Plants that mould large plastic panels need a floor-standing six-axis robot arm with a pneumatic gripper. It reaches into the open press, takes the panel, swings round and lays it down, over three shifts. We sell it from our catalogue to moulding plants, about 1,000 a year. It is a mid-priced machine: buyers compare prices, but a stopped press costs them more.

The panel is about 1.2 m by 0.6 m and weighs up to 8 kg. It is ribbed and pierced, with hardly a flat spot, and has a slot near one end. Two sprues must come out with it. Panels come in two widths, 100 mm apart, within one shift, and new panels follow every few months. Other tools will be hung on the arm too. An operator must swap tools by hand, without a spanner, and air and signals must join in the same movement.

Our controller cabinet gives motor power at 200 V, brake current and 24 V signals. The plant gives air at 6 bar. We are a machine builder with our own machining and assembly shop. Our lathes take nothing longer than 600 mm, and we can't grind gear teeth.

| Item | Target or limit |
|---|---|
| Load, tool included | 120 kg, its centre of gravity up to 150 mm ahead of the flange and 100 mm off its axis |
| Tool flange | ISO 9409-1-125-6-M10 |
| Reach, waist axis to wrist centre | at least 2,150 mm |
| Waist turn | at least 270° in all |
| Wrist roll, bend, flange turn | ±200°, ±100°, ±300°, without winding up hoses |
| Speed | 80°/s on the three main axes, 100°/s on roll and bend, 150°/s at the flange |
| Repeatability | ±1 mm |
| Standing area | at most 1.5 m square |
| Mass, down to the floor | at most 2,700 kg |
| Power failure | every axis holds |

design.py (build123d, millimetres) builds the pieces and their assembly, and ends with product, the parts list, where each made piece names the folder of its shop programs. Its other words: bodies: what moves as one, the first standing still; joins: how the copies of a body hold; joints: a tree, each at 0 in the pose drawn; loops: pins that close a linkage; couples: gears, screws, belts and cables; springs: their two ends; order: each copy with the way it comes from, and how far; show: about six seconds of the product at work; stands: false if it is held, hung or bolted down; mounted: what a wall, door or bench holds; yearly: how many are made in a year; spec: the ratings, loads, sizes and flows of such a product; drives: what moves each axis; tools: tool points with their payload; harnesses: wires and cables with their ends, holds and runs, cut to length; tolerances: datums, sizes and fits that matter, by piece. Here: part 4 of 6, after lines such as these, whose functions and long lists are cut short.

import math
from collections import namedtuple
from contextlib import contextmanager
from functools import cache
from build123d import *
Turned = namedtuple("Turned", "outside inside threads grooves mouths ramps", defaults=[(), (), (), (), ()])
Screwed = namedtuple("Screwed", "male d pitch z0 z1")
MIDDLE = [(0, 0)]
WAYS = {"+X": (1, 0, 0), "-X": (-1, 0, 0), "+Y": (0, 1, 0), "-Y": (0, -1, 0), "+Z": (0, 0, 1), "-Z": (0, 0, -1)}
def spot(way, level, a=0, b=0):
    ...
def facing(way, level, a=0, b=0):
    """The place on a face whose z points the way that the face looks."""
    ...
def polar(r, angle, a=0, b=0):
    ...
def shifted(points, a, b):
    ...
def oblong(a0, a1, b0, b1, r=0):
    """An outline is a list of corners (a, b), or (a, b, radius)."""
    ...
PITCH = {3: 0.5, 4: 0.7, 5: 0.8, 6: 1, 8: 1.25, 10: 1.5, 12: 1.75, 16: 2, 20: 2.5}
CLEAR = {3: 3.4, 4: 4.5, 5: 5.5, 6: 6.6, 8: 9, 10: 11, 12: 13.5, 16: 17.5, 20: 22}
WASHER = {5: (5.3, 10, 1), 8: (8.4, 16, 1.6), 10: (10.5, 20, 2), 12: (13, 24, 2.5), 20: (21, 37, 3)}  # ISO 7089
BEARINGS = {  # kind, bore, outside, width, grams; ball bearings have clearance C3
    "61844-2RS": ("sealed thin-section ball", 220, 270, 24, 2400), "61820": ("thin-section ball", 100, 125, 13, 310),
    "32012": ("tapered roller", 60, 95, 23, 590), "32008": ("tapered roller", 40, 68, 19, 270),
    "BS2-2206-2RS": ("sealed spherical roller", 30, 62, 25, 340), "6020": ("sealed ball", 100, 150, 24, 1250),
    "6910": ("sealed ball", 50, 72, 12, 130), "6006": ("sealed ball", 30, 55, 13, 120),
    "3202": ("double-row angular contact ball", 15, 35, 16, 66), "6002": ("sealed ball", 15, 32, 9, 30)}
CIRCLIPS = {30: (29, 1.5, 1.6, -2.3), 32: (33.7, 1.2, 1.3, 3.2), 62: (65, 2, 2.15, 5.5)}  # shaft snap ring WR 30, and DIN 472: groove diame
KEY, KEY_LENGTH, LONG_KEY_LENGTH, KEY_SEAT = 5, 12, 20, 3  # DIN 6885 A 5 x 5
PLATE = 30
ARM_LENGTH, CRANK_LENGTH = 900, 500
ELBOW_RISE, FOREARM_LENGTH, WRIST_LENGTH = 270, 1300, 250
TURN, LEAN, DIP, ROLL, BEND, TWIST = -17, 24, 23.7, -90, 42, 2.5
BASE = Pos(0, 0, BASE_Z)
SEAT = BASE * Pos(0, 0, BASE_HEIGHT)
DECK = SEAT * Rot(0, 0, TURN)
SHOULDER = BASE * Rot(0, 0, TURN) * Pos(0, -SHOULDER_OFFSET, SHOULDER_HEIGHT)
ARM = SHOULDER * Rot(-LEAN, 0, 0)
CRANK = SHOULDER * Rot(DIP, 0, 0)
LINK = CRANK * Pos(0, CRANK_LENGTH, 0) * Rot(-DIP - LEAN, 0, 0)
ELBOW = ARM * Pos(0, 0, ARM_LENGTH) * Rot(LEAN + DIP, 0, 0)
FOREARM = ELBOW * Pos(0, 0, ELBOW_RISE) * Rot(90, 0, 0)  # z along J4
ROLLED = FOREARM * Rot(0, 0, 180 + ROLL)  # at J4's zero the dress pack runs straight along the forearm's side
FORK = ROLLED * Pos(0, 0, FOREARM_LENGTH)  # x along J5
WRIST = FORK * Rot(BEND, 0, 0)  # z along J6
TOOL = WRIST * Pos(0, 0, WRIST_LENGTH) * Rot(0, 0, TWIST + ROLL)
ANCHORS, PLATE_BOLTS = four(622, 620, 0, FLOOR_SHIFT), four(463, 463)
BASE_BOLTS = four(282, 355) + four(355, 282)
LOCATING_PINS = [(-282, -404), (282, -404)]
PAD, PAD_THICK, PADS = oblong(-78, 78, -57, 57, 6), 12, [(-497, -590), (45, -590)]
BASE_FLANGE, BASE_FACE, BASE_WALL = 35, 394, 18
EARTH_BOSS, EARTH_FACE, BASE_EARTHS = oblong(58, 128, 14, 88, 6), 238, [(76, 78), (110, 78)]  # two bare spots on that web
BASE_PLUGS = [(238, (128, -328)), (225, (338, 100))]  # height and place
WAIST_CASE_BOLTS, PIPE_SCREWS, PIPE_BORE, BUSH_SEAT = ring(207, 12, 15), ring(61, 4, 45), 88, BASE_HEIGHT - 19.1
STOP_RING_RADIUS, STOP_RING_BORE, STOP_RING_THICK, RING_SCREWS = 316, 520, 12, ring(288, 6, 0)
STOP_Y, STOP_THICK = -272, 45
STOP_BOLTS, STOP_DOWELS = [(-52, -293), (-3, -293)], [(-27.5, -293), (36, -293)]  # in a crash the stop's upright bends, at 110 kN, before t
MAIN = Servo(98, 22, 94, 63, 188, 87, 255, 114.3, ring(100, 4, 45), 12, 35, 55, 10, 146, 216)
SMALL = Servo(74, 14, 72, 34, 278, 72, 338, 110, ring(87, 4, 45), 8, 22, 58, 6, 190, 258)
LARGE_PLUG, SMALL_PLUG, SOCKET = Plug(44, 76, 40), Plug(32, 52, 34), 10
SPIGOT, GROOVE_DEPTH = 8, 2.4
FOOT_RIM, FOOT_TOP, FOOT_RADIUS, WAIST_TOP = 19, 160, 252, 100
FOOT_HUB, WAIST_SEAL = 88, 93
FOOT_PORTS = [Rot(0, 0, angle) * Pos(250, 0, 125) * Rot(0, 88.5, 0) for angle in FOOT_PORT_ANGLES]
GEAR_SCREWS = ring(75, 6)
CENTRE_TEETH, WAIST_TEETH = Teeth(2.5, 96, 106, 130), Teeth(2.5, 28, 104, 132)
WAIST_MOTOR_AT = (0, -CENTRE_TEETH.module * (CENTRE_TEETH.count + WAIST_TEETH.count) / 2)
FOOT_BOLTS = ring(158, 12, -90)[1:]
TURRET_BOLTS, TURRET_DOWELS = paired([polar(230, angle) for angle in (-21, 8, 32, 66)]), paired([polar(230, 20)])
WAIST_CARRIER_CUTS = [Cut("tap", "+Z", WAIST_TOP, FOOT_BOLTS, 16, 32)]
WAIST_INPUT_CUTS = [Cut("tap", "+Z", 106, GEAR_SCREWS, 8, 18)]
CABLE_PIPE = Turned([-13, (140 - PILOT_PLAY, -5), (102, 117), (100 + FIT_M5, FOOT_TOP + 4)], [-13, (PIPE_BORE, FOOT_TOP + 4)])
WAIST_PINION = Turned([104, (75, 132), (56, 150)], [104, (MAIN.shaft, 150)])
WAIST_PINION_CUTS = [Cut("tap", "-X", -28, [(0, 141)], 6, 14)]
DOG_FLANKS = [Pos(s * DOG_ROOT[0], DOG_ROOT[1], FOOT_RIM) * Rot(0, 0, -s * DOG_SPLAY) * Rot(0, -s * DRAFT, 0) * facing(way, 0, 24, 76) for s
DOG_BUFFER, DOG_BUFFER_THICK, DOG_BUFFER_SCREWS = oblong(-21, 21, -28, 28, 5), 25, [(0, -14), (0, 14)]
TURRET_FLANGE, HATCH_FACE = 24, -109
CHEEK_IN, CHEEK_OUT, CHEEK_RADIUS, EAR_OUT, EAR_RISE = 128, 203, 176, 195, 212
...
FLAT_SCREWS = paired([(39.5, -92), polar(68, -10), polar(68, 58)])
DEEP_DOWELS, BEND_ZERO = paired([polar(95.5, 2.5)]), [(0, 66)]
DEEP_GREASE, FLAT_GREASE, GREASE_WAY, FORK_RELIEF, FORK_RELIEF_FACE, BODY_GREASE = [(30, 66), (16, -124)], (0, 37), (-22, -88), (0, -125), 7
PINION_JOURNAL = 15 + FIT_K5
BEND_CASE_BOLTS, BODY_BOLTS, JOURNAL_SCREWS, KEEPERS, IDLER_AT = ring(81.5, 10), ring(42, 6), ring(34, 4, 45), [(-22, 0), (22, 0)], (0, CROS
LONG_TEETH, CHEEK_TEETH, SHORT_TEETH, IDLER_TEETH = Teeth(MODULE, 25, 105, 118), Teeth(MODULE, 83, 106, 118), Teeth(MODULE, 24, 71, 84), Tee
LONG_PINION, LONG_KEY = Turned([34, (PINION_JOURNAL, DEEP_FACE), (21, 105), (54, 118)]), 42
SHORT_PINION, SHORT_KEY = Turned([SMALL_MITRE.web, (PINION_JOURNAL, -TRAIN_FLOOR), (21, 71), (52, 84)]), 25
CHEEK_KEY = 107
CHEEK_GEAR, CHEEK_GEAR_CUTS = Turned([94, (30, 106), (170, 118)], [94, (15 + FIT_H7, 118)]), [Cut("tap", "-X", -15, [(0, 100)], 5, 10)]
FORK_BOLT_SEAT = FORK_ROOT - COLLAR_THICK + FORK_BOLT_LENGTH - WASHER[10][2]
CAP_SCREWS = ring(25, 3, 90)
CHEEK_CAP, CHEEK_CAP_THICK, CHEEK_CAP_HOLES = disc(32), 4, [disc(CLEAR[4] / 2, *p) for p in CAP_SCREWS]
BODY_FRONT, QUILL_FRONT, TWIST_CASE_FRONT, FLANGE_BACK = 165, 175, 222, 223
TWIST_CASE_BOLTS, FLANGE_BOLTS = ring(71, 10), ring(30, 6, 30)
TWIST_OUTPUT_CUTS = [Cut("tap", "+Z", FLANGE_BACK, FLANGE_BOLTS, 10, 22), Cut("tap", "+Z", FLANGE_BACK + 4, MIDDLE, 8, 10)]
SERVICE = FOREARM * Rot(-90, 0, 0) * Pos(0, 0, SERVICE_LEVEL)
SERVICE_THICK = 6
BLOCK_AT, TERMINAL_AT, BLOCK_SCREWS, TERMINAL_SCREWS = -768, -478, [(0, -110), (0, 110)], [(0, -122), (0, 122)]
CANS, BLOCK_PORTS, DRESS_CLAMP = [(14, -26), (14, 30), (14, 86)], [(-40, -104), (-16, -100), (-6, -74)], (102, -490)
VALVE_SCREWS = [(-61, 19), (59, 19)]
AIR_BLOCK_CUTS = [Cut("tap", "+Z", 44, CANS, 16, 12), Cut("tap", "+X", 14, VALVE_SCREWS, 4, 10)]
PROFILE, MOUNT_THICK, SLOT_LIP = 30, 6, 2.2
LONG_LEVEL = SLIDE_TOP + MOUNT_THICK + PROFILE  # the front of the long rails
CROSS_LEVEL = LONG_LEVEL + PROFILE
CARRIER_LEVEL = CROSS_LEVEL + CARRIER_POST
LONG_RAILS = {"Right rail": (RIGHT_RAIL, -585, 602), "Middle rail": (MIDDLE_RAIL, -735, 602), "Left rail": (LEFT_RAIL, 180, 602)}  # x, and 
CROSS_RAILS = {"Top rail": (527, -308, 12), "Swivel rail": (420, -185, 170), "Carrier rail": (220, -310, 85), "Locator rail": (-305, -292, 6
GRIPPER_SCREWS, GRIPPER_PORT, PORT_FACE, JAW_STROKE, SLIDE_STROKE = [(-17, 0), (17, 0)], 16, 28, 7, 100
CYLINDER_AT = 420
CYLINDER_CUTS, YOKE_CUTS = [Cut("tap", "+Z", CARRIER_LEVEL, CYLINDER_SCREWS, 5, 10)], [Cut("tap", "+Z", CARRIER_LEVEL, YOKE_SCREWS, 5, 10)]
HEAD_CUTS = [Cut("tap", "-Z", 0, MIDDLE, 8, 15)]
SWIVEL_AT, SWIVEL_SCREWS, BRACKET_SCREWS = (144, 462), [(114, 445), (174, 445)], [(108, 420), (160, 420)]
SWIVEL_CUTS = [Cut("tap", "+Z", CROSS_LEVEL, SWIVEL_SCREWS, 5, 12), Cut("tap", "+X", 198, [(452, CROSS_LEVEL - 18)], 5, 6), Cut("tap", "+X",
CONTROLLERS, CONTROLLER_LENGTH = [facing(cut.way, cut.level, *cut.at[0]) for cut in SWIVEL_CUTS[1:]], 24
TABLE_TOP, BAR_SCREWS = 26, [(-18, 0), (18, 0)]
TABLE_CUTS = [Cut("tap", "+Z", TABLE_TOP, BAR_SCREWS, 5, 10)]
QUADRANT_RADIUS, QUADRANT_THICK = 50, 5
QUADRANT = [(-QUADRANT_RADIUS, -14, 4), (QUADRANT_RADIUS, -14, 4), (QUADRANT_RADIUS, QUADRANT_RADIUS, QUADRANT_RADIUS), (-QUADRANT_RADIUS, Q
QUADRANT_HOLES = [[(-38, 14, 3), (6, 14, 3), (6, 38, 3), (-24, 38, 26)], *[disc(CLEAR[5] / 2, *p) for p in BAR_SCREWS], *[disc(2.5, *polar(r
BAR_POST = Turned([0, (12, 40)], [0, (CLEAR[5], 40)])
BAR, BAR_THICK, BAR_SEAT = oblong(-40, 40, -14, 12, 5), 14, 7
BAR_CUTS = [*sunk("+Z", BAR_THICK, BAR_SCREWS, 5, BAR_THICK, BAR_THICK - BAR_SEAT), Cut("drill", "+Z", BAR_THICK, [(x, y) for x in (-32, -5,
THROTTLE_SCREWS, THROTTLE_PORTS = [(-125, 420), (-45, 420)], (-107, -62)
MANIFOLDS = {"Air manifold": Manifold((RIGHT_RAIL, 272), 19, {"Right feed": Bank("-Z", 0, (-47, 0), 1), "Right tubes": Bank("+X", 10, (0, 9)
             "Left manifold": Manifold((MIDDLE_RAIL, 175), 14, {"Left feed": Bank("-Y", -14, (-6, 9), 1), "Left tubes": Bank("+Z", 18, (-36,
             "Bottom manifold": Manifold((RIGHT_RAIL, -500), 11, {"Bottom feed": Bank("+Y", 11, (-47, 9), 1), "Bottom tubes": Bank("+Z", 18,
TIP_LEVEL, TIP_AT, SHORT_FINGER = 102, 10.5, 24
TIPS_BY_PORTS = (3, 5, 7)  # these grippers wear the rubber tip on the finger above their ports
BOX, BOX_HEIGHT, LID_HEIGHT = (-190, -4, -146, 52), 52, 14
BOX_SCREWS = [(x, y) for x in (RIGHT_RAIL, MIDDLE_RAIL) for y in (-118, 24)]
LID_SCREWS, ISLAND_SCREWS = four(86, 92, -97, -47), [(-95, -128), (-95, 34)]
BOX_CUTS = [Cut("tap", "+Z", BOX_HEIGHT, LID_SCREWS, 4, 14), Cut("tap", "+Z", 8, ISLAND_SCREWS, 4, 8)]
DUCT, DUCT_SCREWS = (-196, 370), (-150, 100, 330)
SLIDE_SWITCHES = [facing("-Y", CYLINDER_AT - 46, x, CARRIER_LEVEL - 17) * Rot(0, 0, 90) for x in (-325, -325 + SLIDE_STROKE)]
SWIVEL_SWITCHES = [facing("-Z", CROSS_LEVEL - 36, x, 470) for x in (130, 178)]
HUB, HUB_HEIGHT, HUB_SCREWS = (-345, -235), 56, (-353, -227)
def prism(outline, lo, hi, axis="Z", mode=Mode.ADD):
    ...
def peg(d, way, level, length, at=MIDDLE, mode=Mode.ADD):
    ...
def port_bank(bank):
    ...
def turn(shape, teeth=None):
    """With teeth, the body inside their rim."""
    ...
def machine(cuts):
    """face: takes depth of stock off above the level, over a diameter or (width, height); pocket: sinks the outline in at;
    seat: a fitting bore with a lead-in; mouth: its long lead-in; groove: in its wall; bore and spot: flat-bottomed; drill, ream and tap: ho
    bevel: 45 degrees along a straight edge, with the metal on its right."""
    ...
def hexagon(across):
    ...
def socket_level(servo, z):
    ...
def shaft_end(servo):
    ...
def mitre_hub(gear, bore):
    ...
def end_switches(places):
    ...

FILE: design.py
@cache
def make_guided_cylinder():
    with BuildPart() as cylinder:
        prism(oblong(CYLINDER_AT - 46, CYLINDER_AT + 46, CARRIER_LEVEL - 34, CARRIER_LEVEL, 4), -340, -196, "X")
        peg(14.1, "+X", -340, 140, [(CYLINDER_AT + y, CARRIER_LEVEL - 17) for y in (-35, 0, 35)], Mode.SUBTRACT)
        peg(9, "+Z", CARRIER_LEVEL, 10, [(-206, CYLINDER_AT + y) for y in (-20, 20)])
        end_switches(SLIDE_SWITCHES)
        machine(CYLINDER_CUTS)
    return cylinder.part


@cache
def make_cylinder_yoke():
    with BuildPart() as yoke:
        prism(oblong(-480, -456, CYLINDER_AT - 48, CYLINDER_AT + 48, 3), CARRIER_LEVEL - 32, CARRIER_LEVEL)
        peg(14, "+X", -456, 156, [(CYLINDER_AT + y, CARRIER_LEVEL - 17) for y in (-35, 35)])
        peg(10, "+X", -456, 150, [(CYLINDER_AT, CARRIER_LEVEL - 17)])
        machine(YOKE_CUTS)
    return yoke.part


@cache
def make_swivel_unit():
    middle = CROSS_LEVEL - 18
    with BuildPart() as unit:
        prism(oblong(438, 486, CROSS_LEVEL - 36, CROSS_LEVEL, 3), 106, 186, "X")
        for x0, x1 in ((98, 106), (186, 198)):  # end caps
            prism(oblong(440, 484, CROSS_LEVEL - 34, CROSS_LEVEL - 2, 7), x0, x1, "X")
        prism(oblong(177, 194, 372, 442, 3), CROSS_LEVEL - 32, CROSS_LEVEL - 4)  # the cushion valve's block
        prism(shifted(hexagon(11), 473, middle), 198, 203, "X")  # end stop and its lock nut
        peg(6, "+X", 203, 7, [(473, middle)])
        peg(9, "+Z", CROSS_LEVEL - 4, 8, [(188, 384), (188, 402)])
        peg(16.1, "-Z", CROSS_LEVEL, 24, [SWIVEL_AT], Mode.SUBTRACT)
        end_switches(SWIVEL_SWITCHES)
        machine(SWIVEL_CUTS)
    return unit.part


@cache
def make_swivel_table():
    with BuildPart() as table:
        turn(Turned([-23, (16, TABLE_TOP - 9), (48, TABLE_TOP)]))
        machine(TABLE_CUTS)
    return table.part


@cache
def make_speed_controller():
    with BuildPart() as controller:
        turn(Turned([-5, (5, 0), (10, 10), (13, CONTROLLER_LENGTH - 3), (10, CONTROLLER_LENGTH)]))
        prism(hexagon(11), 0, 5)
        peg(6, "+Y", 4, 10, [(0, 15)])
    return controller.part


@cache
def make_swivel_quadrant():
    with BuildPart() as quadrant:
        prism(QUADRANT, 0, QUADRANT_THICK)
        for opening in QUADRANT_HOLES:
            prism(opening, 0, QUADRANT_THICK, mode=Mode.SUBTRACT)
    return quadrant.part


@cache
def make_bar_post():
    with BuildPart() as post:
        turn(BAR_POST)
    return post.part


@cache
def make_turn_bar():
    with BuildPart() as bar:
        prism(BAR, 0, BAR_THICK)
        machine(BAR_CUTS)
    return bar.part


@cache
def make_throttle_block():
    with BuildPart() as block:
        prism(oblong(-136, -34, CYLINDER_AT - 17, CYLINDER_AT + 17, 3), 0, 18)
        peg(11, "+Y", CYLINDER_AT - 33, 66, [(x, 9) for x in THROTTLE_PORTS])
        peg(CLEAR[5], "+Z", 0, 18, THROTTLE_SCREWS, Mode.SUBTRACT)
    return block.part


@cache
def make_air_manifold(name):
    screw, half, banks = MANIFOLDS[name]
    with BuildPart() as manifold:
        prism(oblong(-64, 10, -half, half, 1), 0, 18)
        for bank in banks.values():
            port_bank(bank)
        peg(CLEAR[5], "+Z", 0, 18, mode=Mode.SUBTRACT)
    return manifold.part


@cache
def make_valve_box():
    x0, x1, y0, y1 = BOX
    with BuildPart() as box:
        prism(oblong(*BOX, 8), 0, BOX_HEIGHT)
        prism(oblong(x0 + 3, x1 - 3, y0 + 3, y1 - 3, 5), 5, BOX_HEIGHT, mode=Mode.SUBTRACT)
        peg(11, "+Z", 0, BOX_HEIGHT, LID_SCREWS)
        peg(14, "+Z", 0, 8, ISLAND_SCREWS)
        peg(CLEAR[5], "+Z", 0, 5, BOX_SCREWS, Mode.SUBTRACT)
        for y in (y0 - 1, y1 - 4):
            prism(oblong(-140, -50, 16, 42, 8), y, y + 5, "Y", Mode.SUBTRACT)  # tube entries
        machine(BOX_CUTS)
    return box.part


@cache
def make_valve_box_lid():
    x0, x1, y0, y1 = BOX
    with BuildPart() as lid:
        prism(oblong(*BOX, 8), 0, LID_HEIGHT)
        prism(oblong(x0 + 3, x1 - 3, y0 + 3, y1 - 3, 5), 0, LID_HEIGHT - 3, mode=Mode.SUBTRACT)
        peg(11, "+Z", 0, LID_HEIGHT, LID_SCREWS)
        peg(CLEAR[4], "+Z", 0, LID_HEIGHT, LID_SCREWS, Mode.SUBTRACT)
    return lid.part


@cache
def make_valve_island():
    with BuildPart() as island:
        prism(oblong(-106, -84, -135, 41, 3), 8, 14)
        prism(oblong(-135, -55, -108, 16), 14, 34)
        for x in (-168, -88):
            for y in (-106, -74, -42, -10):
                prism(oblong(x, x + 66, y, y + 22, 2), 22, 48)
                peg(10, "+Z", 48, 6, [(x + 14, y + 11), (x + 50, y + 11)])
        peg(CLEAR[4], "+Z", 8, 6, ISLAND_SCREWS, Mode.SUBTRACT)
    return island.part


@cache
def make_wiring_duct():
    with BuildPart() as duct:
        prism(oblong(-14, 14, 0, 48), *DUCT, "Y")
        prism(oblong(-12, 12, 2, 49), *DUCT, "Y", Mode.SUBTRACT)
        with Locations((0, sum(DUCT) / 2, 25)), GridLocations(0, 14, 1, 39):
            Box(30, 6, 34, mode=Mode.SUBTRACT)
        peg(CLEAR[5], "+Z", 0, 2, [(0, y) for y in DUCT_SCREWS], Mode.SUBTRACT)
    return duct.part


@cache
def make_sensor_hub():
    with BuildPart() as hub:
        prism(oblong(-13, 13, HUB_SCREWS[0] - 7, HUB_SCREWS[1] + 7, 3), 0, 4)
        prism(oblong(-13, 13, *HUB, 3), 4, HUB_HEIGHT)
        peg(CLEAR[5], "+Z", 0, 4, [(0, y) for y in HUB_SCREWS], Mode.SUBTRACT)
    return hub.part


@cache
def make_part_sensor():
    with BuildPart() as sensor:
        prism(oblong(-8, 8, -12, 9, 3), 0, 24)
        prism(oblong(-7, 7, -38, -8, 2), 8, 32)
        peg(8, "+Z", 32, 1, [(0, -16), (0, -30)])  # lenses
        machine(HEAD_CUTS)
    return sensor.part


# ---- The parts list, in the order of assembly
# The arm's cap screws are of class 12.9. They, the set screws and the balancers' threads take thread locker, which also seals
# the holes that open into a gear room; flat joint faces of gear rooms take liquid gasket. Neither is listed
PIECES, PLACES, BODIES, JOINS, ORDER = {}, {}, {"base": []}, [], [[]]
YELLOW, GREY, BLUE, BLACK, CAP_GREY = "#f4c91e paint", "#434543 paint", "#245a9e paint", "#1b1b1d paint", "#55575a paint"
IRON, ALLOY, MILD, TOUGH, LIGHT = "ductile iron", "aluminium A356", "mild steel S235", "alloy steel 42CrMo4", "aluminium 6061-T6"


def point(frame, x=0, y=0, z=0):
    return [round(v, 4) for v in (frame * Pos(x, y, z)).position]


def heading(frame, way):
    return [round(v, 7) for v in (frame * Pos(*WAYS.get(way, way))).position - frame.position]


def made(material, finish, **more):
    return {"material": material, "finish": finish, **more}


def tapped(cuts):
    return [{"male": False, "d": c.size, "pitch": PITCH[c.size], "from": list(spot(c.way, c.level, *p)), "to": list(spot(c.way, c.level, *p) - Vector(WAYS[c.way]) * c.depth)}
            for c in cuts if c.kind == "tap" for p in c.at]


def bought(name, finish, grams, cuts=(), material="steel", **more):
    return {"bought": name, "finish": finish, "material": material, "grams": grams, **({"threads": tapped(cuts)} if cuts else {}), **more}


def threads(*screwed):
    return [{"male": t.male, "d": t.d, "pitch": t.pitch, "from": [0, 0, t.z0], "to": [0, 0, t.z1]} for t in screwed]


def copies(name, body, kind, *places):
    """Enters copies of a piece on a body, and gives their names."""
    PIECES.setdefault(name, kind if "bought" in kind else {"folder": name.lower().replace(" ", "_"), **kind})
    there = PLACES.setdefault(name, [])
    names = [f"{name}-{len(there) + k + 1}" for k in range(len(places))]
    there += places
    BODIES.setdefault(body, []).extend(names)
    return names


def step(names, frame, way, travel=150):
    """way: the side of the frame that the copies come from, or several moves from their place outward."""
    ORDER[-1].append({"put": names, "path": [heading(frame, move) for move in way]} if isinstance(way, list) else {"put": names, "from": heading(frame, way), "travel": travel})
    return names


def put(name, body, kind, place, way="+Z", travel=150):
    return step(copies(name, body, kind, place), place, way, travel)[0]


@contextmanager
def group(name, frame, way, travel=300):
    """What is put inside is built on a bench, and then brought in as one."""
    ORDER.append([])
    yield
    steps = ORDER.pop()
    ORDER[0].append({"group": name, "steps": steps})
    step(["@" + name], frame, way, travel)


def screws(name, body, d, length, frame, way, level, at, standard="ISO4762", finish="blackened steel", travel=None):
    names = copies(name, body, {"bought": f"{standard} M{d}x{length}", "finish": finish}, *[frame * facing(way, level, *p) for p in at])
    return step(names, frame, way, travel or length + 60)


def washers(name, body, d, frame, way, level, at, sideways=False):
    """Gives the level of the heads that bear on them. sideways: they are slid in over a flange's rim."""
    bore, outside, thick = WASHER[d]
    kind = bought(f"hardened washer {bore}x{outside}x{thick}, 300 HV", "blackened steel", round((outside ** 2 - bore ** 2) * thick / 162))
    names = copies(name, body, kind, *[frame * facing(way, level, *p) for p in at])
    if sideways:
        for washer, p in zip(names, at):
            step([washer], frame, [(0, 0, 30), (*p, 0)])
    else:
        step(names, frame, way)
    return level + thick


def dowel(name, body, d, length, place, host):
    JOINS.append([put(name, body, {"bought": f"ISO2338 {d}x{length}"}, place), host, "press"])


def bearing(name, number, place, inner, outer, way="+Z"):
    """inner and outer: the body of each ring, and the copy that it is pressed on or into (None, if it slides)."""
    kind, bore, outside, width, grams = BEARINGS[number]
    label = f"{kind} bearing {number} {bore}x{outside}x{width}"
    rings = copies(name + " inner", inner[0], bought(label, "steel", round(0.35 * grams)), place) + copies(name + " outer", outer[0], bought(label, "steel", round(0.65 * grams)), place)
    JOINS.extend([copy, host, "press"] for copy, host in zip(rings, (inner[1], outer[1])) if host)
    step(rings, place, way)


def keepers(body, frame, level, at=KEEPERS):
    """Wide heads hold a bearing's outer ring in its seat."""
    kind = bought("flanged button screw M4x8", "blackened steel", 2, threads=threads(Screwed(True, 4, PITCH[4], 0, -8)))
    step(copies("Keeper screw", body, kind, *[frame * Pos(x, y, level) for x, y in at]), frame, "+Z")


def circlip(name, body, bore, place):
    label = f"internal circlip DIN 472 {bore}" if CIRCLIPS[bore][0] > bore else f"shaft circlip WR {bore}"
    put(name, body, bought(label, "blackened steel", round(bore ** 2 / 380), material="spring steel", flexible=True), place)


def lip_seal(name, body, size, place, host, way="+Z"):
    """Its open side lies at the place."""
    JOINS.append([put(name, body, bought("radial lip seal {}x{}x{}".format(*size), "black rubber", round(size[1] * size[2] / 25), material="rubber NBR"), place, way), host, "press"])


def o_ring(name, body, bore, place, cord=3):
    names = copies(name, body, {"bought": f"ORING {bore}x{cord}", "material": "rubber NBR"}, place)
    ORDER[-1].append({"put": names, "in_place": "opened"})  # it is stretched over its spigot into the groove
    return names[0]


def nipple(body, frame, way, level, at):
    kind = bought("grease nipple DIN 71412 M8", "zinc steel", 6, threads=threads(Screwed(True, 8, PITCH[8], 0, -7)))
    step(copies("Grease nipple", body, kind, *[frame * facing(way, level, *p) for p in at]), frame, way)


def relief_plug(body, frame, way, level, at):
    """It is taken out while greasing, so that the pressure can't blow the seals."""
    screws("Relief plug", body, 8, 8, frame, way, level, at, "ISO7380")


def grease_ports(body, frame, way, level, inlet, outlet):
    nipple(body, frame, way, level, [inlet])
    relief_plug(body, frame, way, level, [outlet])


def buffer(name, body, place):
    size, holes = ("42x56x25", DOG_BUFFER_SCREWS) if name == "Waist buffer" else ("132x38x28", BUFFER_SCREWS)
    put(name, body, bought(f"polyurethane buffer block {size} on a steel back", BLACK, 160 if name == "Waist buffer" else 350), place)
    screws("Buffer screw", body, 8, 20, place, "+Z", 6, holes)


def set_screw(body, place, hub, cut):
    """Locks a keyed hub on its shaft."""
    length = max(n for n in (6, 8, 10) if n <= -cut.level - hub.inside[1][0] / 2)
    screws(f"Set screw M{cut.size}x{length}", body, cut.size, length, place, "-X", -hub.inside[1][0] / 2 - length, cut.at, "ISO4026", travel=130)


MOTORS = {}


def motor(axis, body, servo, place, spin=0):
    """A servo with its brake and encoder; spin: how its shaft stands."""
    name, label, grams = ("Main", "AC servo motor 200 V 6.5 kW, 31 N m at 2000 rpm and 23 A, with 90 V brake and absolute encoder", (30000, 5000, 1000)) if servo is MAIN else \
        ("Wrist", "AC servo motor 200 V 1.4 kW, 6 N m at stall, 3000 rpm, with 90 V brake and absolute encoder", (14000, 3500, 500))
    parts = copies(name + " motor", body, bought(label, BLACK, grams[0]), place) + copies(name + " rotor", axis + " rotor", bought(label, "steel", grams[1], shaft_end(servo)), place * Rot(0, 0, spin))
    step(parts + copies(name + " encoder", body, bought(label, "#c4263e plastic", grams[2], material="PA6"), place), place, "+Z")
    o_ring(name + " motor O-ring", body, round(servo.spigot - 2 * GROOVE_DEPTH), place * Pos(0, 0, -4))
    MOTORS[axis] = {"parts": parts, "encoder": BODIES[body][-2], "body": body, "servo": servo, "place": place}


def motor_bolts(axis):
    servo, body, place = (MOTORS[axis][k] for k in ("servo", "body", "place"))
    screws("Main motor bolt" if servo is MAIN else "Wrist motor bolt", body, servo.bolt, 40 if servo is MAIN else 30, place, "+Z", servo.thick, servo.bolts, travel=servo.cap_end + 60)


def motor_plugs(axis, power_turn, coder_turn):
    """Both elbow plugs, each turned so that its cable leaves the right way."""
    unit = MOTORS[axis]
    servo = unit["servo"]
    for use, z, angle in (("power", servo.power, power_turn), ("coder", servo.coder, coder_turn)):
        name, plug = ("Large plug", LARGE_PLUG) if servo is MAIN and use == "power" else ("Small plug", SMALL_PLUG)
        place = unit["place"] * facing("-Y", socket_level(servo, z), 0, z) * Rot(0, 0, angle)
        host = unit["parts"][0] if z < servo.length else unit["encoder"]
        copy = put(name, unit["body"], bought(f"keyed circular elbow plug, shell {plug.d}", "#3a3b34 paint", 5 * plug.d, material="aluminium"), place, travel=60)
        JOINS.append([copy, host, "press"])  # it is held by its coupling nut
        unit[use] = {"on": host, "drawn": copy, "by": "M40 6" if plug is LARGE_PLUG else "M23 6" if use == "power" else "M23 12", "at": point(place, plug.run, 0, plug.rise), "out": heading(place, "+X"), "fitted_in_place": axis != "J1"}


# Floor plates and base
WORLD = Pos(0, 0, 0)
put("Floor plate", "base", made(MILD, BLUE), WORLD)
JOINS += [[put("Floor pad", "base", made(MILD, BLUE), Pos(x, y, PLATE)), "Floor plate-1", "weld"] for x, y in PADS]
FLOOR_ANCHORS = step(copies("Floor anchor", "base", bought("chemical anchor M20 with nut and washer", "zinc steel", 330), *[Pos(x, y, PLATE) for x, y in ANCHORS]), WORLD, "+Z")
put("Base plate", "base", made(MILD, "#77645a paint"), Pos(0, 0, PLATE))
screws("Plate bolt", "base", 20, 60, BASE, "+Z", washers("Base washer", "base", 20, BASE, "+Z", 0, PLATE_BOLTS), PLATE_BOLTS)
for x, y in LOCATING_PINS:
    dowel("Locating pin", "base", 20, 50, Pos(x, y, PLATE + 2), "Base plate-1")
put("Base", "base", made("cast iron", GREY), BASE)
screws("Base bolt", "base", 20, 65, BASE, "+Z", washers("Base washer", "base", 20, BASE, "+Z", BASE_FLANGE, BASE_BOLTS), BASE_BOLTS, travel=320)
FRONT, PANEL = BASE * facing("-Y", -BASE_FACE), BASE * facing("+Y", BASE_FACE)
put("Stop ring", "base", made(MILD, "blackened steel"), SEAT)
screws("Ring screw", "base", 8, 25, SEAT, "+Z", STOP_RING_THICK, RING_SCREWS, "ISO7380")
for x, y in STOP_DOWELS:
    dowel("Stop dowel", "base", 16, 60, SEAT * Pos(x, y, -24), "Base-1")
for level, at in BASE_PLUGS:
    screws("Base plug", "base", 6, 10, BASE, "+Z", level, [at], finish="zinc steel")
screws("Earth screw", "base", 6, 12, BASE, "+Y", EARTH_FACE + 1, BASE_EARTHS, finish="zinc steel", travel=200)

# J1
JOINS.append([put("Pipe bush", "base", made("acetal (POM)", "white plastic"), BASE * Pos(0, 0, BUSH_SEAT)), "Base-1", "press"])
put("Cable pipe", "base", made("steel C45", "blackened steel"), SEAT)
screws("Pipe screw", "base", 6, 20, SEAT, "+Z", -5, PIPE_SCREWS, travel=220)
JOINS.append([put("Pipe bush", "base", PIECES["Pipe bush"], SEAT * Pos(0, 0, CABLE_PIPE.inside[-1][1])), "Cable pipe-1", "press"])
WAIST_UNIT = "hollow two-stage cycloidal reducer 35.6:1, 3140 N m, with main bearings and seal"
step(copies("Waist reducer case", "base", bought(WAIST_UNIT, "steel", 21000), SEAT)
     + copies("Waist reducer output", "turret", bought(WAIST_UNIT, "steel", 52000, WAIST_CARRIER_CUTS), DECK)
     + copies("Waist reducer input", "centre gear", bought(WAIST_UNIT, "steel", 6000, WAIST_INPUT_CUTS), DECK), SEAT, "+Z", 250)
screws("Waist case bolt", "base", 12, 50, SEAT, "+Z", 30, WAIST_CASE_BOLTS)
put("Centre gear", "centre gear", made(TOUGH, "steel"), DECK)
screws("Centre gear screw", "centre gear", 8, 30, DECK, "+Z", 121, GEAR_SCREWS)
bearing("Centre bearing", "61820", DECK * Pos(0, 0, 117), ("base", "Cable pipe-1"), ("centre gear", "Centre gear-1"))
o_ring("Waist O-ring", "turret", round(350 - 2 * GROOVE_DEPTH), DECK * Pos(0, 0, WAIST_SEAL))
put("Turret foot", "turret", made(IRON, YELLOW), DECK, travel=250)
screws("Foot bolt", "turret", 16, 70, DECK, "+Z", FOOT_TOP - 17, FOOT_BOLTS)
nipple("turret", DECK * FOOT_PORTS[0], "+Z", 0, MIDDLE)
relief_plug("turret", DECK * FOOT_PORTS[1], "+Z", 0, MIDDLE)
lip_seal("Pipe seal", "turret", (100, 125, 12), DECK * Pos(0, 0, FOOT_TOP - 12), "Turret foot-1")
put("Waist stop", "base", made("steel C45", "blackened steel"), SEAT * facing("-Y", STOP_Y, 0, STOP_RING_THICK), "+Y")
screws("Long stop bolt", "base", 16, 150, SEAT, "+Z", STOP_RING_THICK + 110, STOP_BOLTS[:1])
screws("Short stop bolt", "base", 16, 90, SEAT, "+Z", STOP_RING_THICK + 50, STOP_BOLTS[1:], travel=200)
for flank in DOG_FLANKS:
    buffer("Waist buffer", "turret", DECK * flank)
for x, y in TURRET_DOWELS:
    dowel("Turret dowel", "turret", 16, 40, DECK * Pos(x, y, FOOT_TOP - 24), "Turret foot-1")
WAIST_MOTOR = DECK * Pos(*WAIST_MOTOR_AT, 0)

with group("J1 motor", DECK, "+Z"):
    motor("J1", "turret", MAIN, WAIST_MOTOR * Pos(0, 0, FOOT_TOP), 180 / WAIST_TEETH.count)
    put("Waist pinion", "J1 rotor", made(TOUGH, "steel"), WAIST_MOTOR * Rot(0, 0, 180 / WAIST_TEETH.count), "-Z")
    set_screw("J1 rotor", PLACES["Waist pinion"][0], WAIST_PINION, WAIST_PINION_CUTS[0])
motor_bolts("J1")


def fit_gland(name, body, place, host):
    JOINS.append([put(name, body, bought(f"split cable grommet {GLAND} with strain relief, for the {body}'s cables", "black rubber", 35, material="rubber NBR"), place), host, "press"])


def shoulder_drive(axis, body, side):
    label = "two-stage cycloidal reducer 131:1, 3720 N m, with main bearings, seal and input gear"
    with group(axis + " reducer", side, "+Z"):
        step(copies("Shoulder reducer case", "turret", bought(label, "steel", 8000), side)
             + copies("Shoulder reducer output", body, bought(label, "steel", 33000), side * Rot(0, 0, LEAN if axis == "J2" else DIP)), side, "+Z")
        dowel("Hub dowel", body, 12, 28, PLACES["Shoulder reducer output"][-1] * facing("-Z", OUTPUT_FACE + 16, *HUB_DOWEL[0]), BODIES[body][-1])
        o_ring("Reducer O-ring", "turret", round(250 - 2 * GROOVE_DEPTH), side * Pos(0, 0, 168))
    screws("Shoulder case bolt", "turret", 12, 35, side, "+Z", CHEEK_OUT - 13, CASE_RING)
    screws("Hub bolt", body, 16, 140, PLACES["Shoulder reducer output"][-1], "+Z", 210, HUB_BOLTS)
    put("Motor plate", "turret", made(IRON, YELLOW), side)
    screws("Motor plate bolt", "turret", 12, 80, side, "+Z", PLATE_FACE, PLATE_RING)
    grease_ports("turret", side, "+Z", MOTOR_FACE, *GREASE_PORTS)
    with group(axis + " motor", side, "+Z"):
        motor(axis, "turret", MAIN, side * Pos(0, 0, MOTOR_FACE))
        put("Shoulder reducer input", axis + " rotor", bought(label, "steel", 1000), side, "-Z")
        screws("Draw bolt", axis + " rotor", 8, 100, side, "-Z", SHOULDER_INPUT.outside[0], MIDDLE)
    motor_bolts(axis)


# Turret, J2 and J3
LEFT, RIGHT = facing("+X", 0), facing("-X", 0)
put("Turret", "turret", made(IRON, YELLOW), SHOULDER, travel=400)
screws("Turret bolt", "turret", 16, 50, DECK, "+Z", FOOT_TOP + TURRET_FLANGE, TURRET_BOLTS, travel=850)
motor_plugs("J1", 0, 180)
for side in (LEFT, RIGHT):
    fit_gland("Turret gland", "turret", SHOULDER * Pos(0, *TURRET_GLAND) * side * Pos(0, 0, GLAND_FACE), "Turret-1")
for place in TURRET_BUFFERS:
    buffer("Arm buffer", "turret", SHOULDER * place)
with group("lower arm", ARM, [(-1.5, 0, 0), (0, 0, 550)]):
    put("Lower arm", "lower arm", made(IRON, YELLOW), ARM)
    bearing("Hub bearing", "61844-2RS", ARM * facing("+X", HUB_HALF - 24), ("crank", "Shoulder reducer output-2"), ("lower arm", "Lower arm-1"))
    keepers("lower arm", ARM * LEFT, HUB_HALF, HUB_KEEPERS)
    screws("Earth screw", "lower arm", 6, 12, ARM, "+Y", ARM_EARTH_FACE + 1, [ARM_EARTH], finish="zinc steel", travel=200)
    put("Link buffer", "lower arm", bought(f"polyurethane stop buffer 70x{LINK_BUFFER_HEIGHT} on a steel back, stud M12", BLACK, 330, threads=threads(Screwed(True, 12, PITCH[12], 0, -18))),
        ARM * facing("+Y", LINK_BUFFER_SEAT, *LINK_BUFFER_AT[0]))
shoulder_drive("J2", "lower arm", SHOULDER * RIGHT)
put("Crank", "crank", made(IRON, YELLOW), CRANK, "+Y", 900)
shoulder_drive("J3", "crank", SHOULDER * LEFT)
motor_plugs("J2", -120, -135)
motor_plugs("J3", -60, -45)


def key(body, shaft, d, z, way="+X", name="Key", length=KEY_LENGTH):
    step(copies(name, body, bought(f"parallel key DIN 6885 A 5x5x{length}", "steel", round(length / 6)), shaft * facing("+X", d / 2, 0, z)), shaft, way, 30 if way == "+X" else 150)


def bevel(name, body, gear, bore, place, way="-Z"):
    hub, cuts = mitre_hub(gear, bore)
    put(name, body, bought(f"hardened mitre gear module 2, {gear.count} teeth, keyed bore {bore}", "steel", 8 * gear.count - 70, cuts), place, way)
    set_screw(body, place, hub, cuts[0])


def thrust_bearing(name, place):
    """Washer, cage and washer go on the twist shaft, from the place onward."""
    washer = bought("hardened and ground bearing washer LS1528", "steel", 9)
    put("Thrust washer", "twist shaft", washer, place)
    put(name, "twist shaft", bought("needle thrust bearing AXK1528", "steel", 4), place * Pos(0, 0, THRUST_WASHER))
    put("Thrust washer", "twist shaft", washer, place * Pos(0, 0, THRUST_WASHER + THRUST_CAGE))


# Rear link, elbow housing, J4 and forearm
with group("rear link", LINK, [(0, -15, 20), (0, 0, 1000)]):
    put("Rear link", "rear link", made(IRON, YELLOW), LINK)
    for (y, z), pin in zip(LINK_ENDS, (("crank", "Crank pin-1"), ("forearm", "Tail pin-1"))):
        for side in (LEFT, RIGHT):
            bearing("Link bearing", "32008", LINK * Pos(0, y, z) * side * Pos(0, 0, LINK_SEAT), pin, ("rear link", "Rear link-1"))
            lip_seal("Link seal", "rear link", (50, 68, 8), LINK * Pos(0, y, z) * side * facing("-Z", LINK_HALF), "Rear link-1", "-Z")  # its lip points outward, and lets old grease pass
            if side is LEFT:
                put("Link spacer", pin[0], made("steel C45", "steel"), LINK * Pos(0, y, z) * RIGHT)
    nipple("rear link", LINK, "+Y", LINK_NIPPLE, LINK_ENDS)
SHAFT_ENDS = FOREARM * Pos(0, 0, APEX) * Rot(180, 0, 0)
with group("forearm", ARM, "+Z", 400):
    put("Elbow housing", "forearm", made(IRON, YELLOW), ELBOW)
    for side in (LEFT, RIGHT):
        JOINS.append([put("Elbow end cover", "forearm", bought("rubber-coated end cover 85x10", "black rubber", 55, material="rubber NBR"), ELBOW * side * Pos(0, 0, ELBOW_BOSS)), "Elbow housing-1", "press"])
        bearing("Elbow bearing", "32012", ELBOW * side * Pos(0, 0, ELBOW_SEAT), ("lower arm", None), ("forearm", "Elbow housing-1"))
        lip_seal("Elbow seal", "forearm", (70, 95, 10), ELBOW * side * facing("-Z", TAIL_HALF), "Elbow housing-1", "-Z")
    nipple("forearm", ELBOW, "-Z", -ELBOW_BOSS_RADIUS, ELBOW_NIPPLES)
    for x, y in GEARBOX_DOWELS:
        dowel("Gearbox dowel", "forearm", 10, 24, FOREARM * facing("-Z", BARREL_BACK + 14, x, y), "Elbow housing-1")
    ROLL_UNIT = "hollow strain wave reducer size 50, 100:1, 610 N m, with crossed roller bearing and seals"
    step(copies("Roll reducer case", "forearm", bought(ROLL_UNIT, "steel", 7500), FOREARM)
         + copies("Roll reducer output", "fork", bought(ROLL_UNIT, "steel", 4700, ROLL_OUTPUT_CUTS), FOREARM)
         + copies("Roll reducer input", "roll gear", bought(ROLL_UNIT, "steel", 2300, ROLL_INPUT_CUTS), FOREARM), FOREARM, "-Z", 800)
    screws("Roll case bolt", "forearm", 8, 40, FOREARM, "-Z", 100, ROLL_CASE_BOLTS)
    with group("roll tube", FOREARM, "+Z"):
        put("Roll tube", "fork", made("structural steel S355", "steel"), FOREARM)
        for name, way in (("Roll flange", "-Z"), ("Roll stub", "+Z")):
            JOINS.append([put(name, "fork", made("structural steel S355", "steel"), FOREARM, way), "Roll tube-1", "weld"])
    screws("Roll flange bolt", "fork", 10, 35, FOREARM, "+Z", ROLL_FACE + 18, ROLL_BOLTS)
    put("Pilot ring", "forearm", made("steel C45", "steel"), FOREARM, travel=900)
    put("Forearm", "forearm", made(ALLOY, YELLOW), FOREARM, travel=900)
    screws("Forearm bolt", "forearm", 12, 45, FOREARM, "+Z", washers("Forearm washer", "forearm", 12, FOREARM, "+Z", FOREARM_FLANGE, FOREARM_BOLTS, sideways=True), FOREARM_BOLTS)
    with group("neck", FOREARM, "+Z"):
        put("Wrist neck", "fork", made("steel C45", YELLOW), FOREARM)
        bearing("Nose bearing", "6020", FOREARM * Pos(0, 0, NOSE_BEARING), ("fork", "Wrist neck-1"), ("forearm", None), "-Z")
        lip_seal("Shaft seal", "fork", (30, 47, 7), FOREARM * facing("-Z", COLLAR_BACK + 1), "Wrist neck-1", "-Z")
    with group("nose ring", FOREARM, "+Z"):
        JOINS.append([put("Nose ring", "forearm", made(LIGHT, YELLOW), FOREARM), "Forearm-1", "press"])
        lip_seal("Nose seal", "forearm", (110, 130, 8), FOREARM * Pos(0, 0, NOSE_RING.inside[0]), "Nose ring-1", "-Z")
    put("Wrist collar", "fork", made("steel C45", "blackened steel"), ROLLED * Pos(0, 0, COLLAR_BACK))
    screws("Neck bolt", "fork", 10, 120, FOREARM, "+Z", COLLAR_FRONT, NECK_BOLTS)
    for x, y in COLLAR_DOWELS:
        dowel("Collar dowel", "fork", 10, 28, ROLLED * Pos(x, y, COLLAR_FRONT - 14), "Wrist collar-1")
    put("Roll gear", "roll gear", made(TOUGH, "steel"), FOREARM, "-Z")
    screws("Roll gear screw", "roll gear", 6, 45, FOREARM, "-Z", 50, ROLL_WHEEL_SCREWS)
    lip_seal("Shaft seal", "roll gear", (30, 47, 7), FOREARM * Pos(0, 0, 57), "Roll gear-1", "-Z")
    with group("bend shaft", FOREARM, "+Z", 1200):
        put("Bend shaft", "bend shaft", made("hardened shaft steel", "steel"), FOREARM)
        circlip("Shaft circlip", "bend shaft", BEND_JOURNAL, FOREARM * Pos(0, 0, SHAFT_BEARING - CLIP_THICK))
        with group("steady bush", FOREARM, "+Z", 600):
            put("Steady bush", "bend shaft", made("acetal (POM)", "white plastic"), FOREARM * Pos(0, 0, STEADY_AT))
            JOINS += [[o_ring("Steady O-ring", "bend shaft", 17.5, FOREARM * Pos(0, 0, STEADY_AT + z), 1.5), "Bend shaft-1", "press"] for z in STEADY_RINGS]
        for z, way in ((BEND_ENDS[0], "-Z"), (BEND_ENDS[1] - NEEDLE_WIDTH, "+Z")):
            JOINS.append([put("Needle bearing", "bend shaft", bought("sealed drawn cup needle bearing HK1516-2RS", "steel", 15), FOREARM * Pos(0, 0, z), way), "Bend shaft-1", "press"])
    bearing("Shaft bearing", "6006", FOREARM * Pos(0, 0, SHAFT_BEARING), ("bend shaft", None), ("fork", "Wrist collar-1"))
    circlip("Shaft circlip", "bend shaft", BEND_JOURNAL, FOREARM * Pos(0, 0, COLLAR_FRONT))
    keepers("fork", ROLLED, COLLAR_FRONT, COLLAR_KEEPERS)
    bearing("Shaft bearing", "6006", FOREARM * Pos(0, 0, 42), ("bend shaft", None), ("roll gear", "Roll gear-1"), "-Z")
    put("Shaft spacer", "bend shaft", made("steel C45", "steel"), FOREARM)
    key("bend shaft", FOREARM, BEND_JOURNAL, BEND_KEYS[1])
    bevel("Shaft bevel", "bend shaft", SHAFT_MITRE, BEND_JOURNAL, SHAFT_ENDS)
    circlip("Shaft circlip", "bend shaft", BEND_JOURNAL, FOREARM * facing("-Z", BEND_WHEEL_TEETH.z1 + CLIP_THICK))
    key("bend shaft", FOREARM, BEND_JOURNAL, BEND_KEYS[0])
    put("Bend gear", "bend shaft", made(TOUGH, "steel"), FOREARM, "-Z")
    set_screw("bend shaft", FOREARM, BEND_WHEEL, BEND_WHEEL_CUTS[0])
    with group("twist shaft", FOREARM, "+Z", 1250):
        put("Twist shaft", "twist shaft", made("hardened shaft steel", "steel"), FOREARM)
        thrust_bearing("Bevel thrust bearing", FOREARM * Pos(0, 0, BEND_ENDS[1]))
        key("twist shaft", FOREARM, TWIST_SHAFT[0], TWIST_KEYS[1])
        bevel("Small bevel", "twist shaft", SMALL_MITRE, 15, SHAFT_ENDS)
    thrust_bearing("Thrust bearing", FOREARM * facing("-Z", BEND_ENDS[0] - END_FLOAT))
    key("twist shaft", FOREARM, TWIST_SHAFT[0], TWIST_KEYS[0])
    put("Twist gear", "twist shaft", made(TOUGH, "steel"), FOREARM, "-Z")
    set_screw("twist shaft", FOREARM, TWIST_WHEEL, TWIST_WHEEL_CUTS[0])
    put("Gearbox", "forearm", made(ALLOY, YELLOW), FOREARM, "-Z", 700)
    screws("Gearbox bolt", "forearm", 12, 45, FOREARM, "+Z", BARREL_FLANGE, GEARBOX_BOLTS, travel=200)
    put("Vent valve", "forearm", bought("spring-loaded vent valve M10, opens at 0.2 bar", "blackened steel", 25, threads=threads(Screwed(True, 10, PITCH[10], 0, -8))), FOREARM * facing("+Y", VENT_FACE, *VENT_AT[0]))
    for x, y in BACK_DOWELS:
        dowel("Plate dowel", "forearm", 8, 24, FOREARM * facing("-Z", GEARBOX_BACK + 12, x, y), "Gearbox-1")
    BACK = FOREARM * Pos(0, 0, WRIST_MOTOR_FACE) * Rot(0, 0, 45)
    with group("gearbox plate", FOREARM, "-Z", 600):
        put("Gearbox plate", "forearm", made(LIGHT, YELLOW, threads=tapped(BACK_PLATE_CUTS)), BACK)
        bearing("Small bearing", "6002", FOREARM * Pos(0, 0, GEARBOX_BACK - 9), ("twist shaft", None), ("forearm", "Gearbox plate-1"))
        screws("Oil plug", "forearm", 8, 8, BACK, "-Z", 0, PLATE_PLUGS, "ISO7380")
    screws("Gearbox plate screw", "forearm", 8, 35, FOREARM, "-Z", WRIST_MOTOR_FACE, BACK_SCREWS)
    for axis, name, hub in (("J4", "Roll pinion", ROLL_PINION), ("J5", "Bend pinion", BEND_PINION), ("J6", "Twist pinion", TWIST_PINION)):
        shaft = FOREARM * Pos(*polar(MOTOR_CIRCLE, MOTOR_ANGLE[axis]), 0)
        mesh = 90 if axis == "J4" else 180 / PINION_COUNT
        clock = 135 if axis == "J5" else 225
        with group(axis + " motor", FOREARM, "-Z", 650):
            motor(axis, "forearm", SMALL, shaft * Rot(0, 0, clock) * facing("-Z", WRIST_MOTOR_FACE), clock + 180 - mesh)
            put(name, axis + " rotor", made(TOUGH, "steel"), shaft * Rot(0, 0, mesh))
            set_screw(axis + " rotor", shaft * Rot(0, 0, mesh), hub, PINION_CUTS[0])
        motor_bolts(axis)
    for axis, turns in (("J4", (-90, -135)), ("J5", (180, 180)), ("J6", (180, 180))):
        motor_plugs(axis, *turns)
    put("Cable post", "forearm", made("free-cutting steel 11SMnPb30", "blackened steel", threads=threads(*CABLE_POST.threads)), BACK * facing("-Z", 0, *POST_AT), travel=350)
    put("Post clip", "forearm", bought(f"rubber-lined P-clip {POST_CLIP_BORE}", "zinc steel", 15), BACK * facing("-Z", -POST_LENGTH, *POST_AT), travel=350)
    screws("Service screw", "forearm", 6, 12, BACK, "-Z", -POST_LENGTH - 2, [POST_AT], finish="zinc steel", travel=300)
    fit_gland("Elbow gland", "forearm", ELBOW * facing("-X", -TAIL_HALF, *ELBOW_GLAND), "Elbow housing-1")
    put("Cable clip", "forearm", bought(f"rubber-lined P-clip {CLIP_BORE}", "zinc steel", 12), ELBOW * facing("-X", -TAIL_HALF, *ELBOW_CLIP))
    screws("Service screw", "forearm", 6, 12, ELBOW, "-X", -TAIL_HALF - 2, [ELBOW_CLIP], finish="zinc steel")
for side in (LEFT, RIGHT):
    place = ARM * Pos(0, 0, ARM_LENGTH) * side
    put("Elbow trunnion", "lower arm", made("steel C45", CAP_GREY), place)
    for angle in (0, 180):
        put("Trunnion shim", "lower arm", made(MILD, "steel"), place * Pos(0, 0, YOKE_OUT) * Rot(0, 0, angle), "+X")
    screws("Trunnion screw", "lower arm", 8, 25, place, "+Z", TRUNNION_FACE, TRUNNION_SCREWS, "ISO7380", CAP_GREY)

# Link pins and counterweight. The cap goes in first and backs the far cone; a stud M12 through it then draws the pin in, so that no force passes the rollers or a seal.
for name, body, frame, half, length in (("Crank", "crank", CRANK, CRANK_HALF, 100), ("Tail", "forearm", ELBOW, TAIL_HALF, 70)):
    pivot = frame * Pos(0, CRANK_LENGTH, 0)
    put(name + " cap", body, made("steel C45", "blackened steel"), pivot * RIGHT)
    put(name + " pin", body, made(TOUGH, "blackened steel"), pivot * LEFT, travel=300)
    screws(name + " cap bolt", body, 12, length, pivot * RIGHT, "+Z", half + 8, MIDDLE)
    screws("Pin head screw", body, 6, 20, pivot * LEFT, "+Z", half + 8, PIN_HEAD_SCREWS)
with group("counterweight", CRANK, "-Z", 400):
    put("Counterweight", "crank", made("cast iron", YELLOW), CRANK)
    buffer("Arm buffer", "crank", CRANK * WEIGHT_BUFFER)
screws("Weight bolt", "crank", 20, 200, CRANK, "+Y", WEIGHT_BACK - 47, WEIGHT_BOLTS, travel=300)

# Balancers
BALANCERS = {}
for k, (hand, sign, side) in enumerate((("left", 1, LEFT), ("right", -1, RIGHT)), 1):
    can, rod = hand + " can", hand + " rod"
    foot = SHOULDER * Pos(sign * CAN_X, 0, EAR_RISE) * Rot(-math.degrees(math.atan2(CAN_REACH.Y, CAN_REACH.Z)), 0, 0)
    head = foot * Pos(0, 0, CAN_REACH.length)
    BALANCERS[hand] = foot, head
    pins = [("Ear pin", "turret", SHOULDER * Pos(0, 0, EAR_RISE) * side, EAR_OUT), ("Arm pin", "lower arm", ARM * Pos(0, 0, CAN_PIN) * side, YOKE_OUT)]
    for name, body, place, face in pins:
        put(name, body, made(TOUGH, "blackened steel"), place)
        screws("Balancer pin screw", body, 8, 25, place, "+Z", face + 11, PIN_SCREWS)
    with group(hand + " balancer", foot * side, "+Z"):
        put("Can tube", can, made("structural steel S355", YELLOW, threads=threads(*CAN_TUBE.threads)), head)
        JOINS.append([put("Can end", can, made("structural steel S355", YELLOW), head, "-Z"), f"Can tube-{k}", "weld"])
        JOINS.append([put("Rod bush", can, made("phosphor bronze", "bronze"), head, travel=450), f"Can end-{k}", "press"])
        put("Outer spring", can, made("spring steel", "blackened steel"), head * Pos(0, 0, OUTER_SEAT), travel=450)
        put("Inner spring", can, made("spring steel", "blackened steel"), head * Pos(0, 0, INNER_SEAT), travel=450)
        with group(rod, foot, "+Z", 550):
            put("Balancer rod", rod, made(TOUGH, "chrome", threads=threads(*ROD.threads)), foot)
            put("Spring plate", rod, made("steel C45", "steel"), foot)
            put("Rod nut", rod, {"bought": "ISO4032 M20"}, foot * Pos(0, 0, PISTON_AT + 14))
            band = bought("split piston guide band 168x165x9.5, PTFE with bronze", "#7a5c3a plastic", 22, material="PTFE", flexible=True)
            ORDER[-1].append({"put": copies("Guide band", rod, band, foot * Pos(0, 0, BAND_AT)), "in_place": "opened"})
        put("Can lid", can, made("steel C45", YELLOW, threads=threads(*CAN_LID.threads)), head)
        screws("Lid plug", can, 10, 12, head, "+Z", CAN_TOP, JACK_HOLES, "ISO4026")
        nipple(can, head, "+Z", CAN_TOP, CAN_NIPPLE)
        eye = made("steel C45", YELLOW, threads=tapped(EYE_CUTS))
        for body, place, pin in ((rod, foot * side, pins[0]), (can, head * side * Rot(0, 0, 180), pins[1])):
            host = put("Balancer eye", body, eye, place, "-Y")
            bearing("Eye bearing", "BS2-2206-2RS", place * Pos(0, 0, -EYE_SEAT), (pin[1], None), (body, host))
            circlip("Eye circlip", body, 62, place * Pos(0, 0, EYE_SEAT))
    for name, body, place, face in pins:
        put("Eye cap", body, made("steel C45", CAP_GREY), place)
        screws("Eye cap screw", body, 10, 25, place, "+Z", EYE_CAP_FACE, MIDDLE, "ISO7380", CAP_GREY)


def cross_shaft(name, body, place, gear, key_at, way):
    """A pinion shaft goes in from outside; its spacer, key and bevel follow on its inner end."""
    put(name, body, made(TOUGH, "steel"), place)
    put("Bevel spacer", body, made("steel C45", "steel"), place * Pos(0, 0, gear.back), way)
    key(body, place, PINION_JOURNAL, key_at, [(KEY, 0, 0), *way])
    bevel("Large bevel" if gear is LARGE_MITRE else "Small bevel", body, gear, 15, place, way)


def half_tooth(count):
    return Rot(0, 0, 180 / count)


# J5 and J6
DEEP, FLAT = FORK * LEFT, FORK * RIGHT
DEEP_CROSS, FLAT_CROSS, IDLE = DEEP * Pos(0, CROSS, 0), FLAT * Pos(0, CROSS, 0), FLAT * Pos(*IDLER_AT, 0)
QUARTER = Rot(0, 0, 90)
OUTPUT = TOOL * Pos(0, 0, -WRIST_LENGTH)
with group("fork", FORK, "+Z"):
    put("Fork", "fork", made(ALLOY, YELLOW), FORK)
    for z in (DEEP_FACE - 32, DEEP_FACE - 16):
        bearing("Pinion bearing", "3202", DEEP_CROSS * Pos(0, 0, z), ("long pinion", "Long pinion-1"), ("fork", "Fork-1"))
    keepers("fork", DEEP_CROSS, DEEP_FACE)
    cross_shaft("Long pinion", "long pinion", DEEP_CROSS * QUARTER * half_tooth(LARGE_MITRE.count), LARGE_MITRE, LONG_KEY, [(0, 0, -38), (*polar(-150, -180 / LARGE_MITRE.count), 0)])
    bearing("Pinion bearing", "3202", FLAT_CROSS * Pos(0, 0, 50), ("root pinion", "Short pinion-1"), ("fork", "Fork-1"))
    keepers("fork", FLAT_CROSS, -TRAIN_FLOOR)
    cross_shaft("Short pinion", "root pinion", FLAT_CROSS * QUARTER * half_tooth(SMALL_MITRE.count), SMALL_MITRE, SHORT_KEY, [(0, 0, -36), (*polar(-150, -180 / SMALL_MITRE.count), 0)])
    for y, z in DEEP_DOWELS:
        dowel("Cover dowel", "fork", 5, 16, DEEP * Pos(y, z, DEEP_FACE - 9), "Fork-1")
    relief_plug("fork", FORK, "+Y", FORK_RELIEF_FACE, [FORK_RELIEF])
screws("Fork bolt", "fork", 10, FORK_BOLT_LENGTH, FORK, "+Z", washers("Fork washer", "fork", 10, FORK, "+Z", FORK_BOLT_SEAT, FORK_BOLTS), FORK_BOLTS, travel=320)

with group("wrist body", WRIST, "+Z"):
    put("Wrist body", "wrist", made(IRON, BLACK), WRIST)
    bearing("Journal bearing", "6910", FLAT * Pos(0, 0, 33), ("fork", "Wrist journal-1"), ("wrist", "Wrist body-1"))
    with group("J6 reducer", WRIST, "+Z"):
        put("Wrist quill", "wrist", made(IRON, BLACK), WRIST)
        bearing("Pinion bearing", "3202", WRIST * Pos(0, 0, 50), ("twist input", "Twist reducer input-1"), ("wrist", "Wrist quill-1"), "-Z")
        TWIST_UNIT = "cycloidal reducer 71:1, 410 N m, with main bearings, seal and input shaft"
        TWIST_IN = WRIST * Rot(0, 0, -BEND)
        step(copies("Twist reducer case", "wrist", bought(TWIST_UNIT, "blackened steel", 2200), WRIST)
             + copies("Twist reducer output", "flange", bought(TWIST_UNIT, "blackened steel", 3900, TWIST_OUTPUT_CUTS), OUTPUT)
             + copies("Twist reducer input", "twist input", bought(TWIST_UNIT, "steel", 280), TWIST_IN), WRIST, "+Z", 250)
        put("Bevel spacer", "twist input", made("steel C45", "steel"), TWIST_IN * Pos(0, 0, SMALL_MITRE.back), "-Z")
        key("twist input", TWIST_IN, PINION_JOURNAL, SHORT_KEY)
        bevel("Small bevel", "twist input", SMALL_MITRE, 15, TWIST_IN)
    screws("Twist case bolt", "wrist", 6, 50, WRIST, "+Z", 206, TWIST_CASE_BOLTS)
    put("Tool flange", "flange", made(TOUGH, "blackened steel"), OUTPUT)
    screws("Flange bolt", "flange", 10, 25, OUTPUT, "+Z", WRIST_LENGTH - 18, FLANGE_BOLTS)
    relief_plug("flange", OUTPUT, "+Z", FLANGE_BACK + 4, MIDDLE)
nipple("wrist", WRIST, "-X", 2 - BODY_HALF, [BODY_GREASE])
BEND_UNIT = "cycloidal reducer 31:1, 600 N m, with main bearings, seal and input shaft"
BEND_IN = DEEP * Rot(0, 0, -90) * half_tooth(CHEEK_TEETH.count) * Rot(0, 0, -180 / LARGE_MITRE.count * LONG_TEETH.count / CHEEK_TEETH.count)
step(copies("Bend reducer case", "fork", bought(BEND_UNIT, "steel", 2700), DEEP) + copies("Bend reducer output", "wrist", bought(BEND_UNIT, "steel", 3800), WRIST * LEFT)
     + copies("Bend reducer input", "bend input", bought(BEND_UNIT, "steel", 200), BEND_IN), DEEP, "+Z")
screws("Body bolt", "wrist", 10, 50, WRIST * LEFT, "+Z", 80, BODY_BOLTS)
screws("Bend case bolt", "fork", 6, 30, DEEP, "+Z", DEEP_FACE, BEND_CASE_BOLTS)
key("bend input", BEND_IN, PINION_JOURNAL, CHEEK_KEY, [(KEY, 0, 0), (0, 0, 60)], "Cheek key", LONG_KEY_LENGTH)
put("Cheek gear", "bend input", made(TOUGH, "steel"), BEND_IN)
set_screw("bend input", BEND_IN, CHEEK_GEAR, CHEEK_GEAR_CUTS[0])
put("Deep cover", "fork", made(ALLOY, YELLOW), FORK, "+X")
screws("Deep cover screw", "fork", 5, 40, DEEP, "+Z", DEEP_TOP - 5, DEEP_SCREWS)
grease_ports("fork", DEEP, "+Z", DEEP_TOP, *DEEP_GREASE)
bearing("Small bearing", "6002", DEEP * Pos(0, 0, DEEP_TOP - 9.5), ("bend input", "Bend reducer input-1"), ("fork", "Deep cover-1"))
put("Cheek cap", "fork", made(MILD, "blackened steel"), DEEP * Pos(0, 0, DEEP_TOP))
screws("Cheek cap screw", "fork", 4, 12, DEEP, "+Z", DEEP_TOP + CHEEK_CAP_THICK, CAP_SCREWS, "ISO7380")
with group("journal", FLAT, "+Z"):
    put("Wrist journal", "fork", made(TOUGH, "steel"), FLAT)
    bearing("Pinion bearing", "3202", FLAT * Pos(0, 0, 50), ("centre pinion", "Short pinion-2"), ("fork", "Wrist journal-1"))
    keepers("fork", FLAT, -TRAIN_FLOOR)
    cross_shaft("Short pinion", "centre pinion", FLAT * QUARTER * half_tooth(SMALL_MITRE.count), SMALL_MITRE, SHORT_KEY, [(0, 0, -100)])
screws("Journal screw", "fork", 5, 16, FLAT, "+Z", -TRAIN_FLOOR, JOURNAL_SCREWS, "ISO7380")
put("Idler pin", "fork", made(TOUGH, "steel"), IDLE)
with group("idler", FLAT, "+Z"):
    put("Idler gear", "idler", made(TOUGH, "steel"), IDLE * QUARTER * half_tooth(IDLER_TEETH.count) * Rot(0, 0, -180 / SMALL_MITRE.count * SHORT_TEETH.count / IDLER_TEETH.count))
    bearing("Small bearing", "6002", IDLE * Pos(0, 0, 72), ("fork", "Idler pin-1"), ("idler", "Idler gear-1"))
    circlip("Idler circlip", "idler", 32, IDLE * Pos(0, 0, 81))
put("Idler washer", "fork", {"bought": "ISO7089 M8"}, IDLE * Pos(0, 0, 81))
screws("Idler screw", "fork", 8, 35, IDLE, "+Z", 81 + WASHER[8][2], MIDDLE, "ISO7380")
put("Flat cover", "fork", made("aluminium 5052-H32", YELLOW), FLAT * Pos(0, 0, -FLAT_FACE))
screws("Flat cover screw", "fork", 5, 16, FLAT, "+Z", FLAT_COVER_THICK - FLAT_FACE, FLAT_SCREWS, "ISO7380")
nipple("fork", FLAT, "+Z", FLAT_COVER_THICK - FLAT_FACE, [FLAT_GREASE])


SATIN, SHEET_ALLOY, BRIGHT = "aluminium", "aluminium 5052-H32", "zinc steel"
Gripper, JAWS = namedtuple("Gripper", "body place parts"), []


def on_tool(x, y, z, angle=0):
    return TOOL * Pos(x, y, z) * Rot(0, 0, angle)


def fit_gripper(name, jaw, mate, body, place, case, finger):
    k = len(JAWS) + 1
    parts = copies(name, body, case, place) + copies(jaw, f"jaw {k}", finger, place) + copies(mate, f"mate {k}", finger, place * Rot(0, 0, 180))
    JAWS.append(Gripper(body, place, step(parts, place, "+Z")))


def air_grippers(body, places):
    label = "pneumatic gripper cylinder with two parallel jaws on rack and pinion, bore 16, stroke 14, 6 bar, with long fingers, push-in fittings and built-in 24 V jaw switch"
    for place in places:
        k = len(JAWS) + 1
        pair = ("Gripper jaw", "Plain jaw") if k in TIPS_BY_PORTS else ("Plain jaw", "Gripper jaw")
        fit_gripper("Air gripper", *pair, body, place, bought(label, SATIN, 120, material="aluminium"), bought(label, "#b9babc paint", 30, material="aluminium"))
        finger, on, y = (JAWS[-1].parts[1], f"jaw {k}", TIP_AT) if k in TIPS_BY_PORTS else (JAWS[-1].parts[2], f"mate {k}", -TIP_AT)
        JOINS.append([put("Finger tip", on, bought("rubber finger cap 12x9x16", "black rubber", 2, material="rubber NBR"), place * Pos(0, y, 0)), finger, "glue"])
        screws("Gripper screw", body, 4, 12, place, "+Z", 6, GRIPPER_SCREWS, finish=BRIGHT, travel=140)


def fit_rail(name, front, back=(), side=()):
    """A rail, the slot nuts for the screws at these places, and its end caps."""
    long = name in LONG_RAILS
    line, start, end = (LONG_RAILS if long else CROSS_RAILS)[name]
    level = LONG_LEVEL if long else CROSS_LEVEL
    place = TOOL * facing("+Y" if long else "+X", 0, line, level - PROFILE / 2)
    copy = copies(name, "flange", made("aluminium 6063-T6", SATIN), place)[0]
    step([copy], TOOL, "+Z")
    nuts = [on_tool(*p, level, 0 if long else 90) for p in front if p[not long] == line]
    nuts += [TOOL * facing("-Z", level - PROFILE, *p) for p in back if p[0] == line]
    nuts += [TOOL * facing("-X", line - PROFILE / 2, y, level - PROFILE / 2) * QUARTER for y in side]
    step(copies("Slot nut", "flange", bought("slot nut M5 for slot 8", BRIGHT, 8, threads=threads(Screwed(False, 5, PITCH[5], -0.6, -7.6))), *nuts), place, "+Z", end - start + 30)
    for way, z in (("-Z", start), ("+Z", end)):
        JOINS.append([put("Rail cap", "flange", bought("profile end cap 30x30", "#e9d55c plastic", 4, material="PA6"), place * facing(way, z), travel=40), copy, "press"])  # its peg has crush ribs


def frame_screws(length, level, at, body="flange"):
    screws(f"Frame screw M5x{length}", body, 5, length, TOOL, "+Z", level, at, finish=BRIGHT)


# Services on the forearm
put("Service plate", "forearm", made(SHEET_ALLOY, SATIN), SERVICE)
screws("Service plate screw", "forearm", 8, 20, FOREARM, "+Y", SERVICE_LEVEL + SERVICE_THICK, SERVICE_SCREWS, finish=BRIGHT)
AIR_BLOCK, TERMINALS, CLAMP = (SERVICE * Pos(x, y, SERVICE_THICK) for x, y in ((0, BLOCK_AT), (0, TERMINAL_AT), DRESS_CLAMP))
AIR_UNIT = "air service block, 6 bar, with 24 V 2 W shut-off valve"
step(copies("Air block", "forearm", bought(AIR_UNIT, SATIN, 2100, AIR_BLOCK_CUTS, "aluminium"), AIR_BLOCK)
     + copies("Air block valves", "forearm", bought(AIR_UNIT, "black plastic", 600, material="PA6"), AIR_BLOCK), AIR_BLOCK, "+Z")
screws("Air block screw", "forearm", 6, 20, AIR_BLOCK, "+Z", 14, BLOCK_SCREWS, finish=BRIGHT)
screws("Valve screw", "forearm", 4, 40, AIR_BLOCK, "+X", 46, VALVE_SCREWS, finish=BRIGHT)
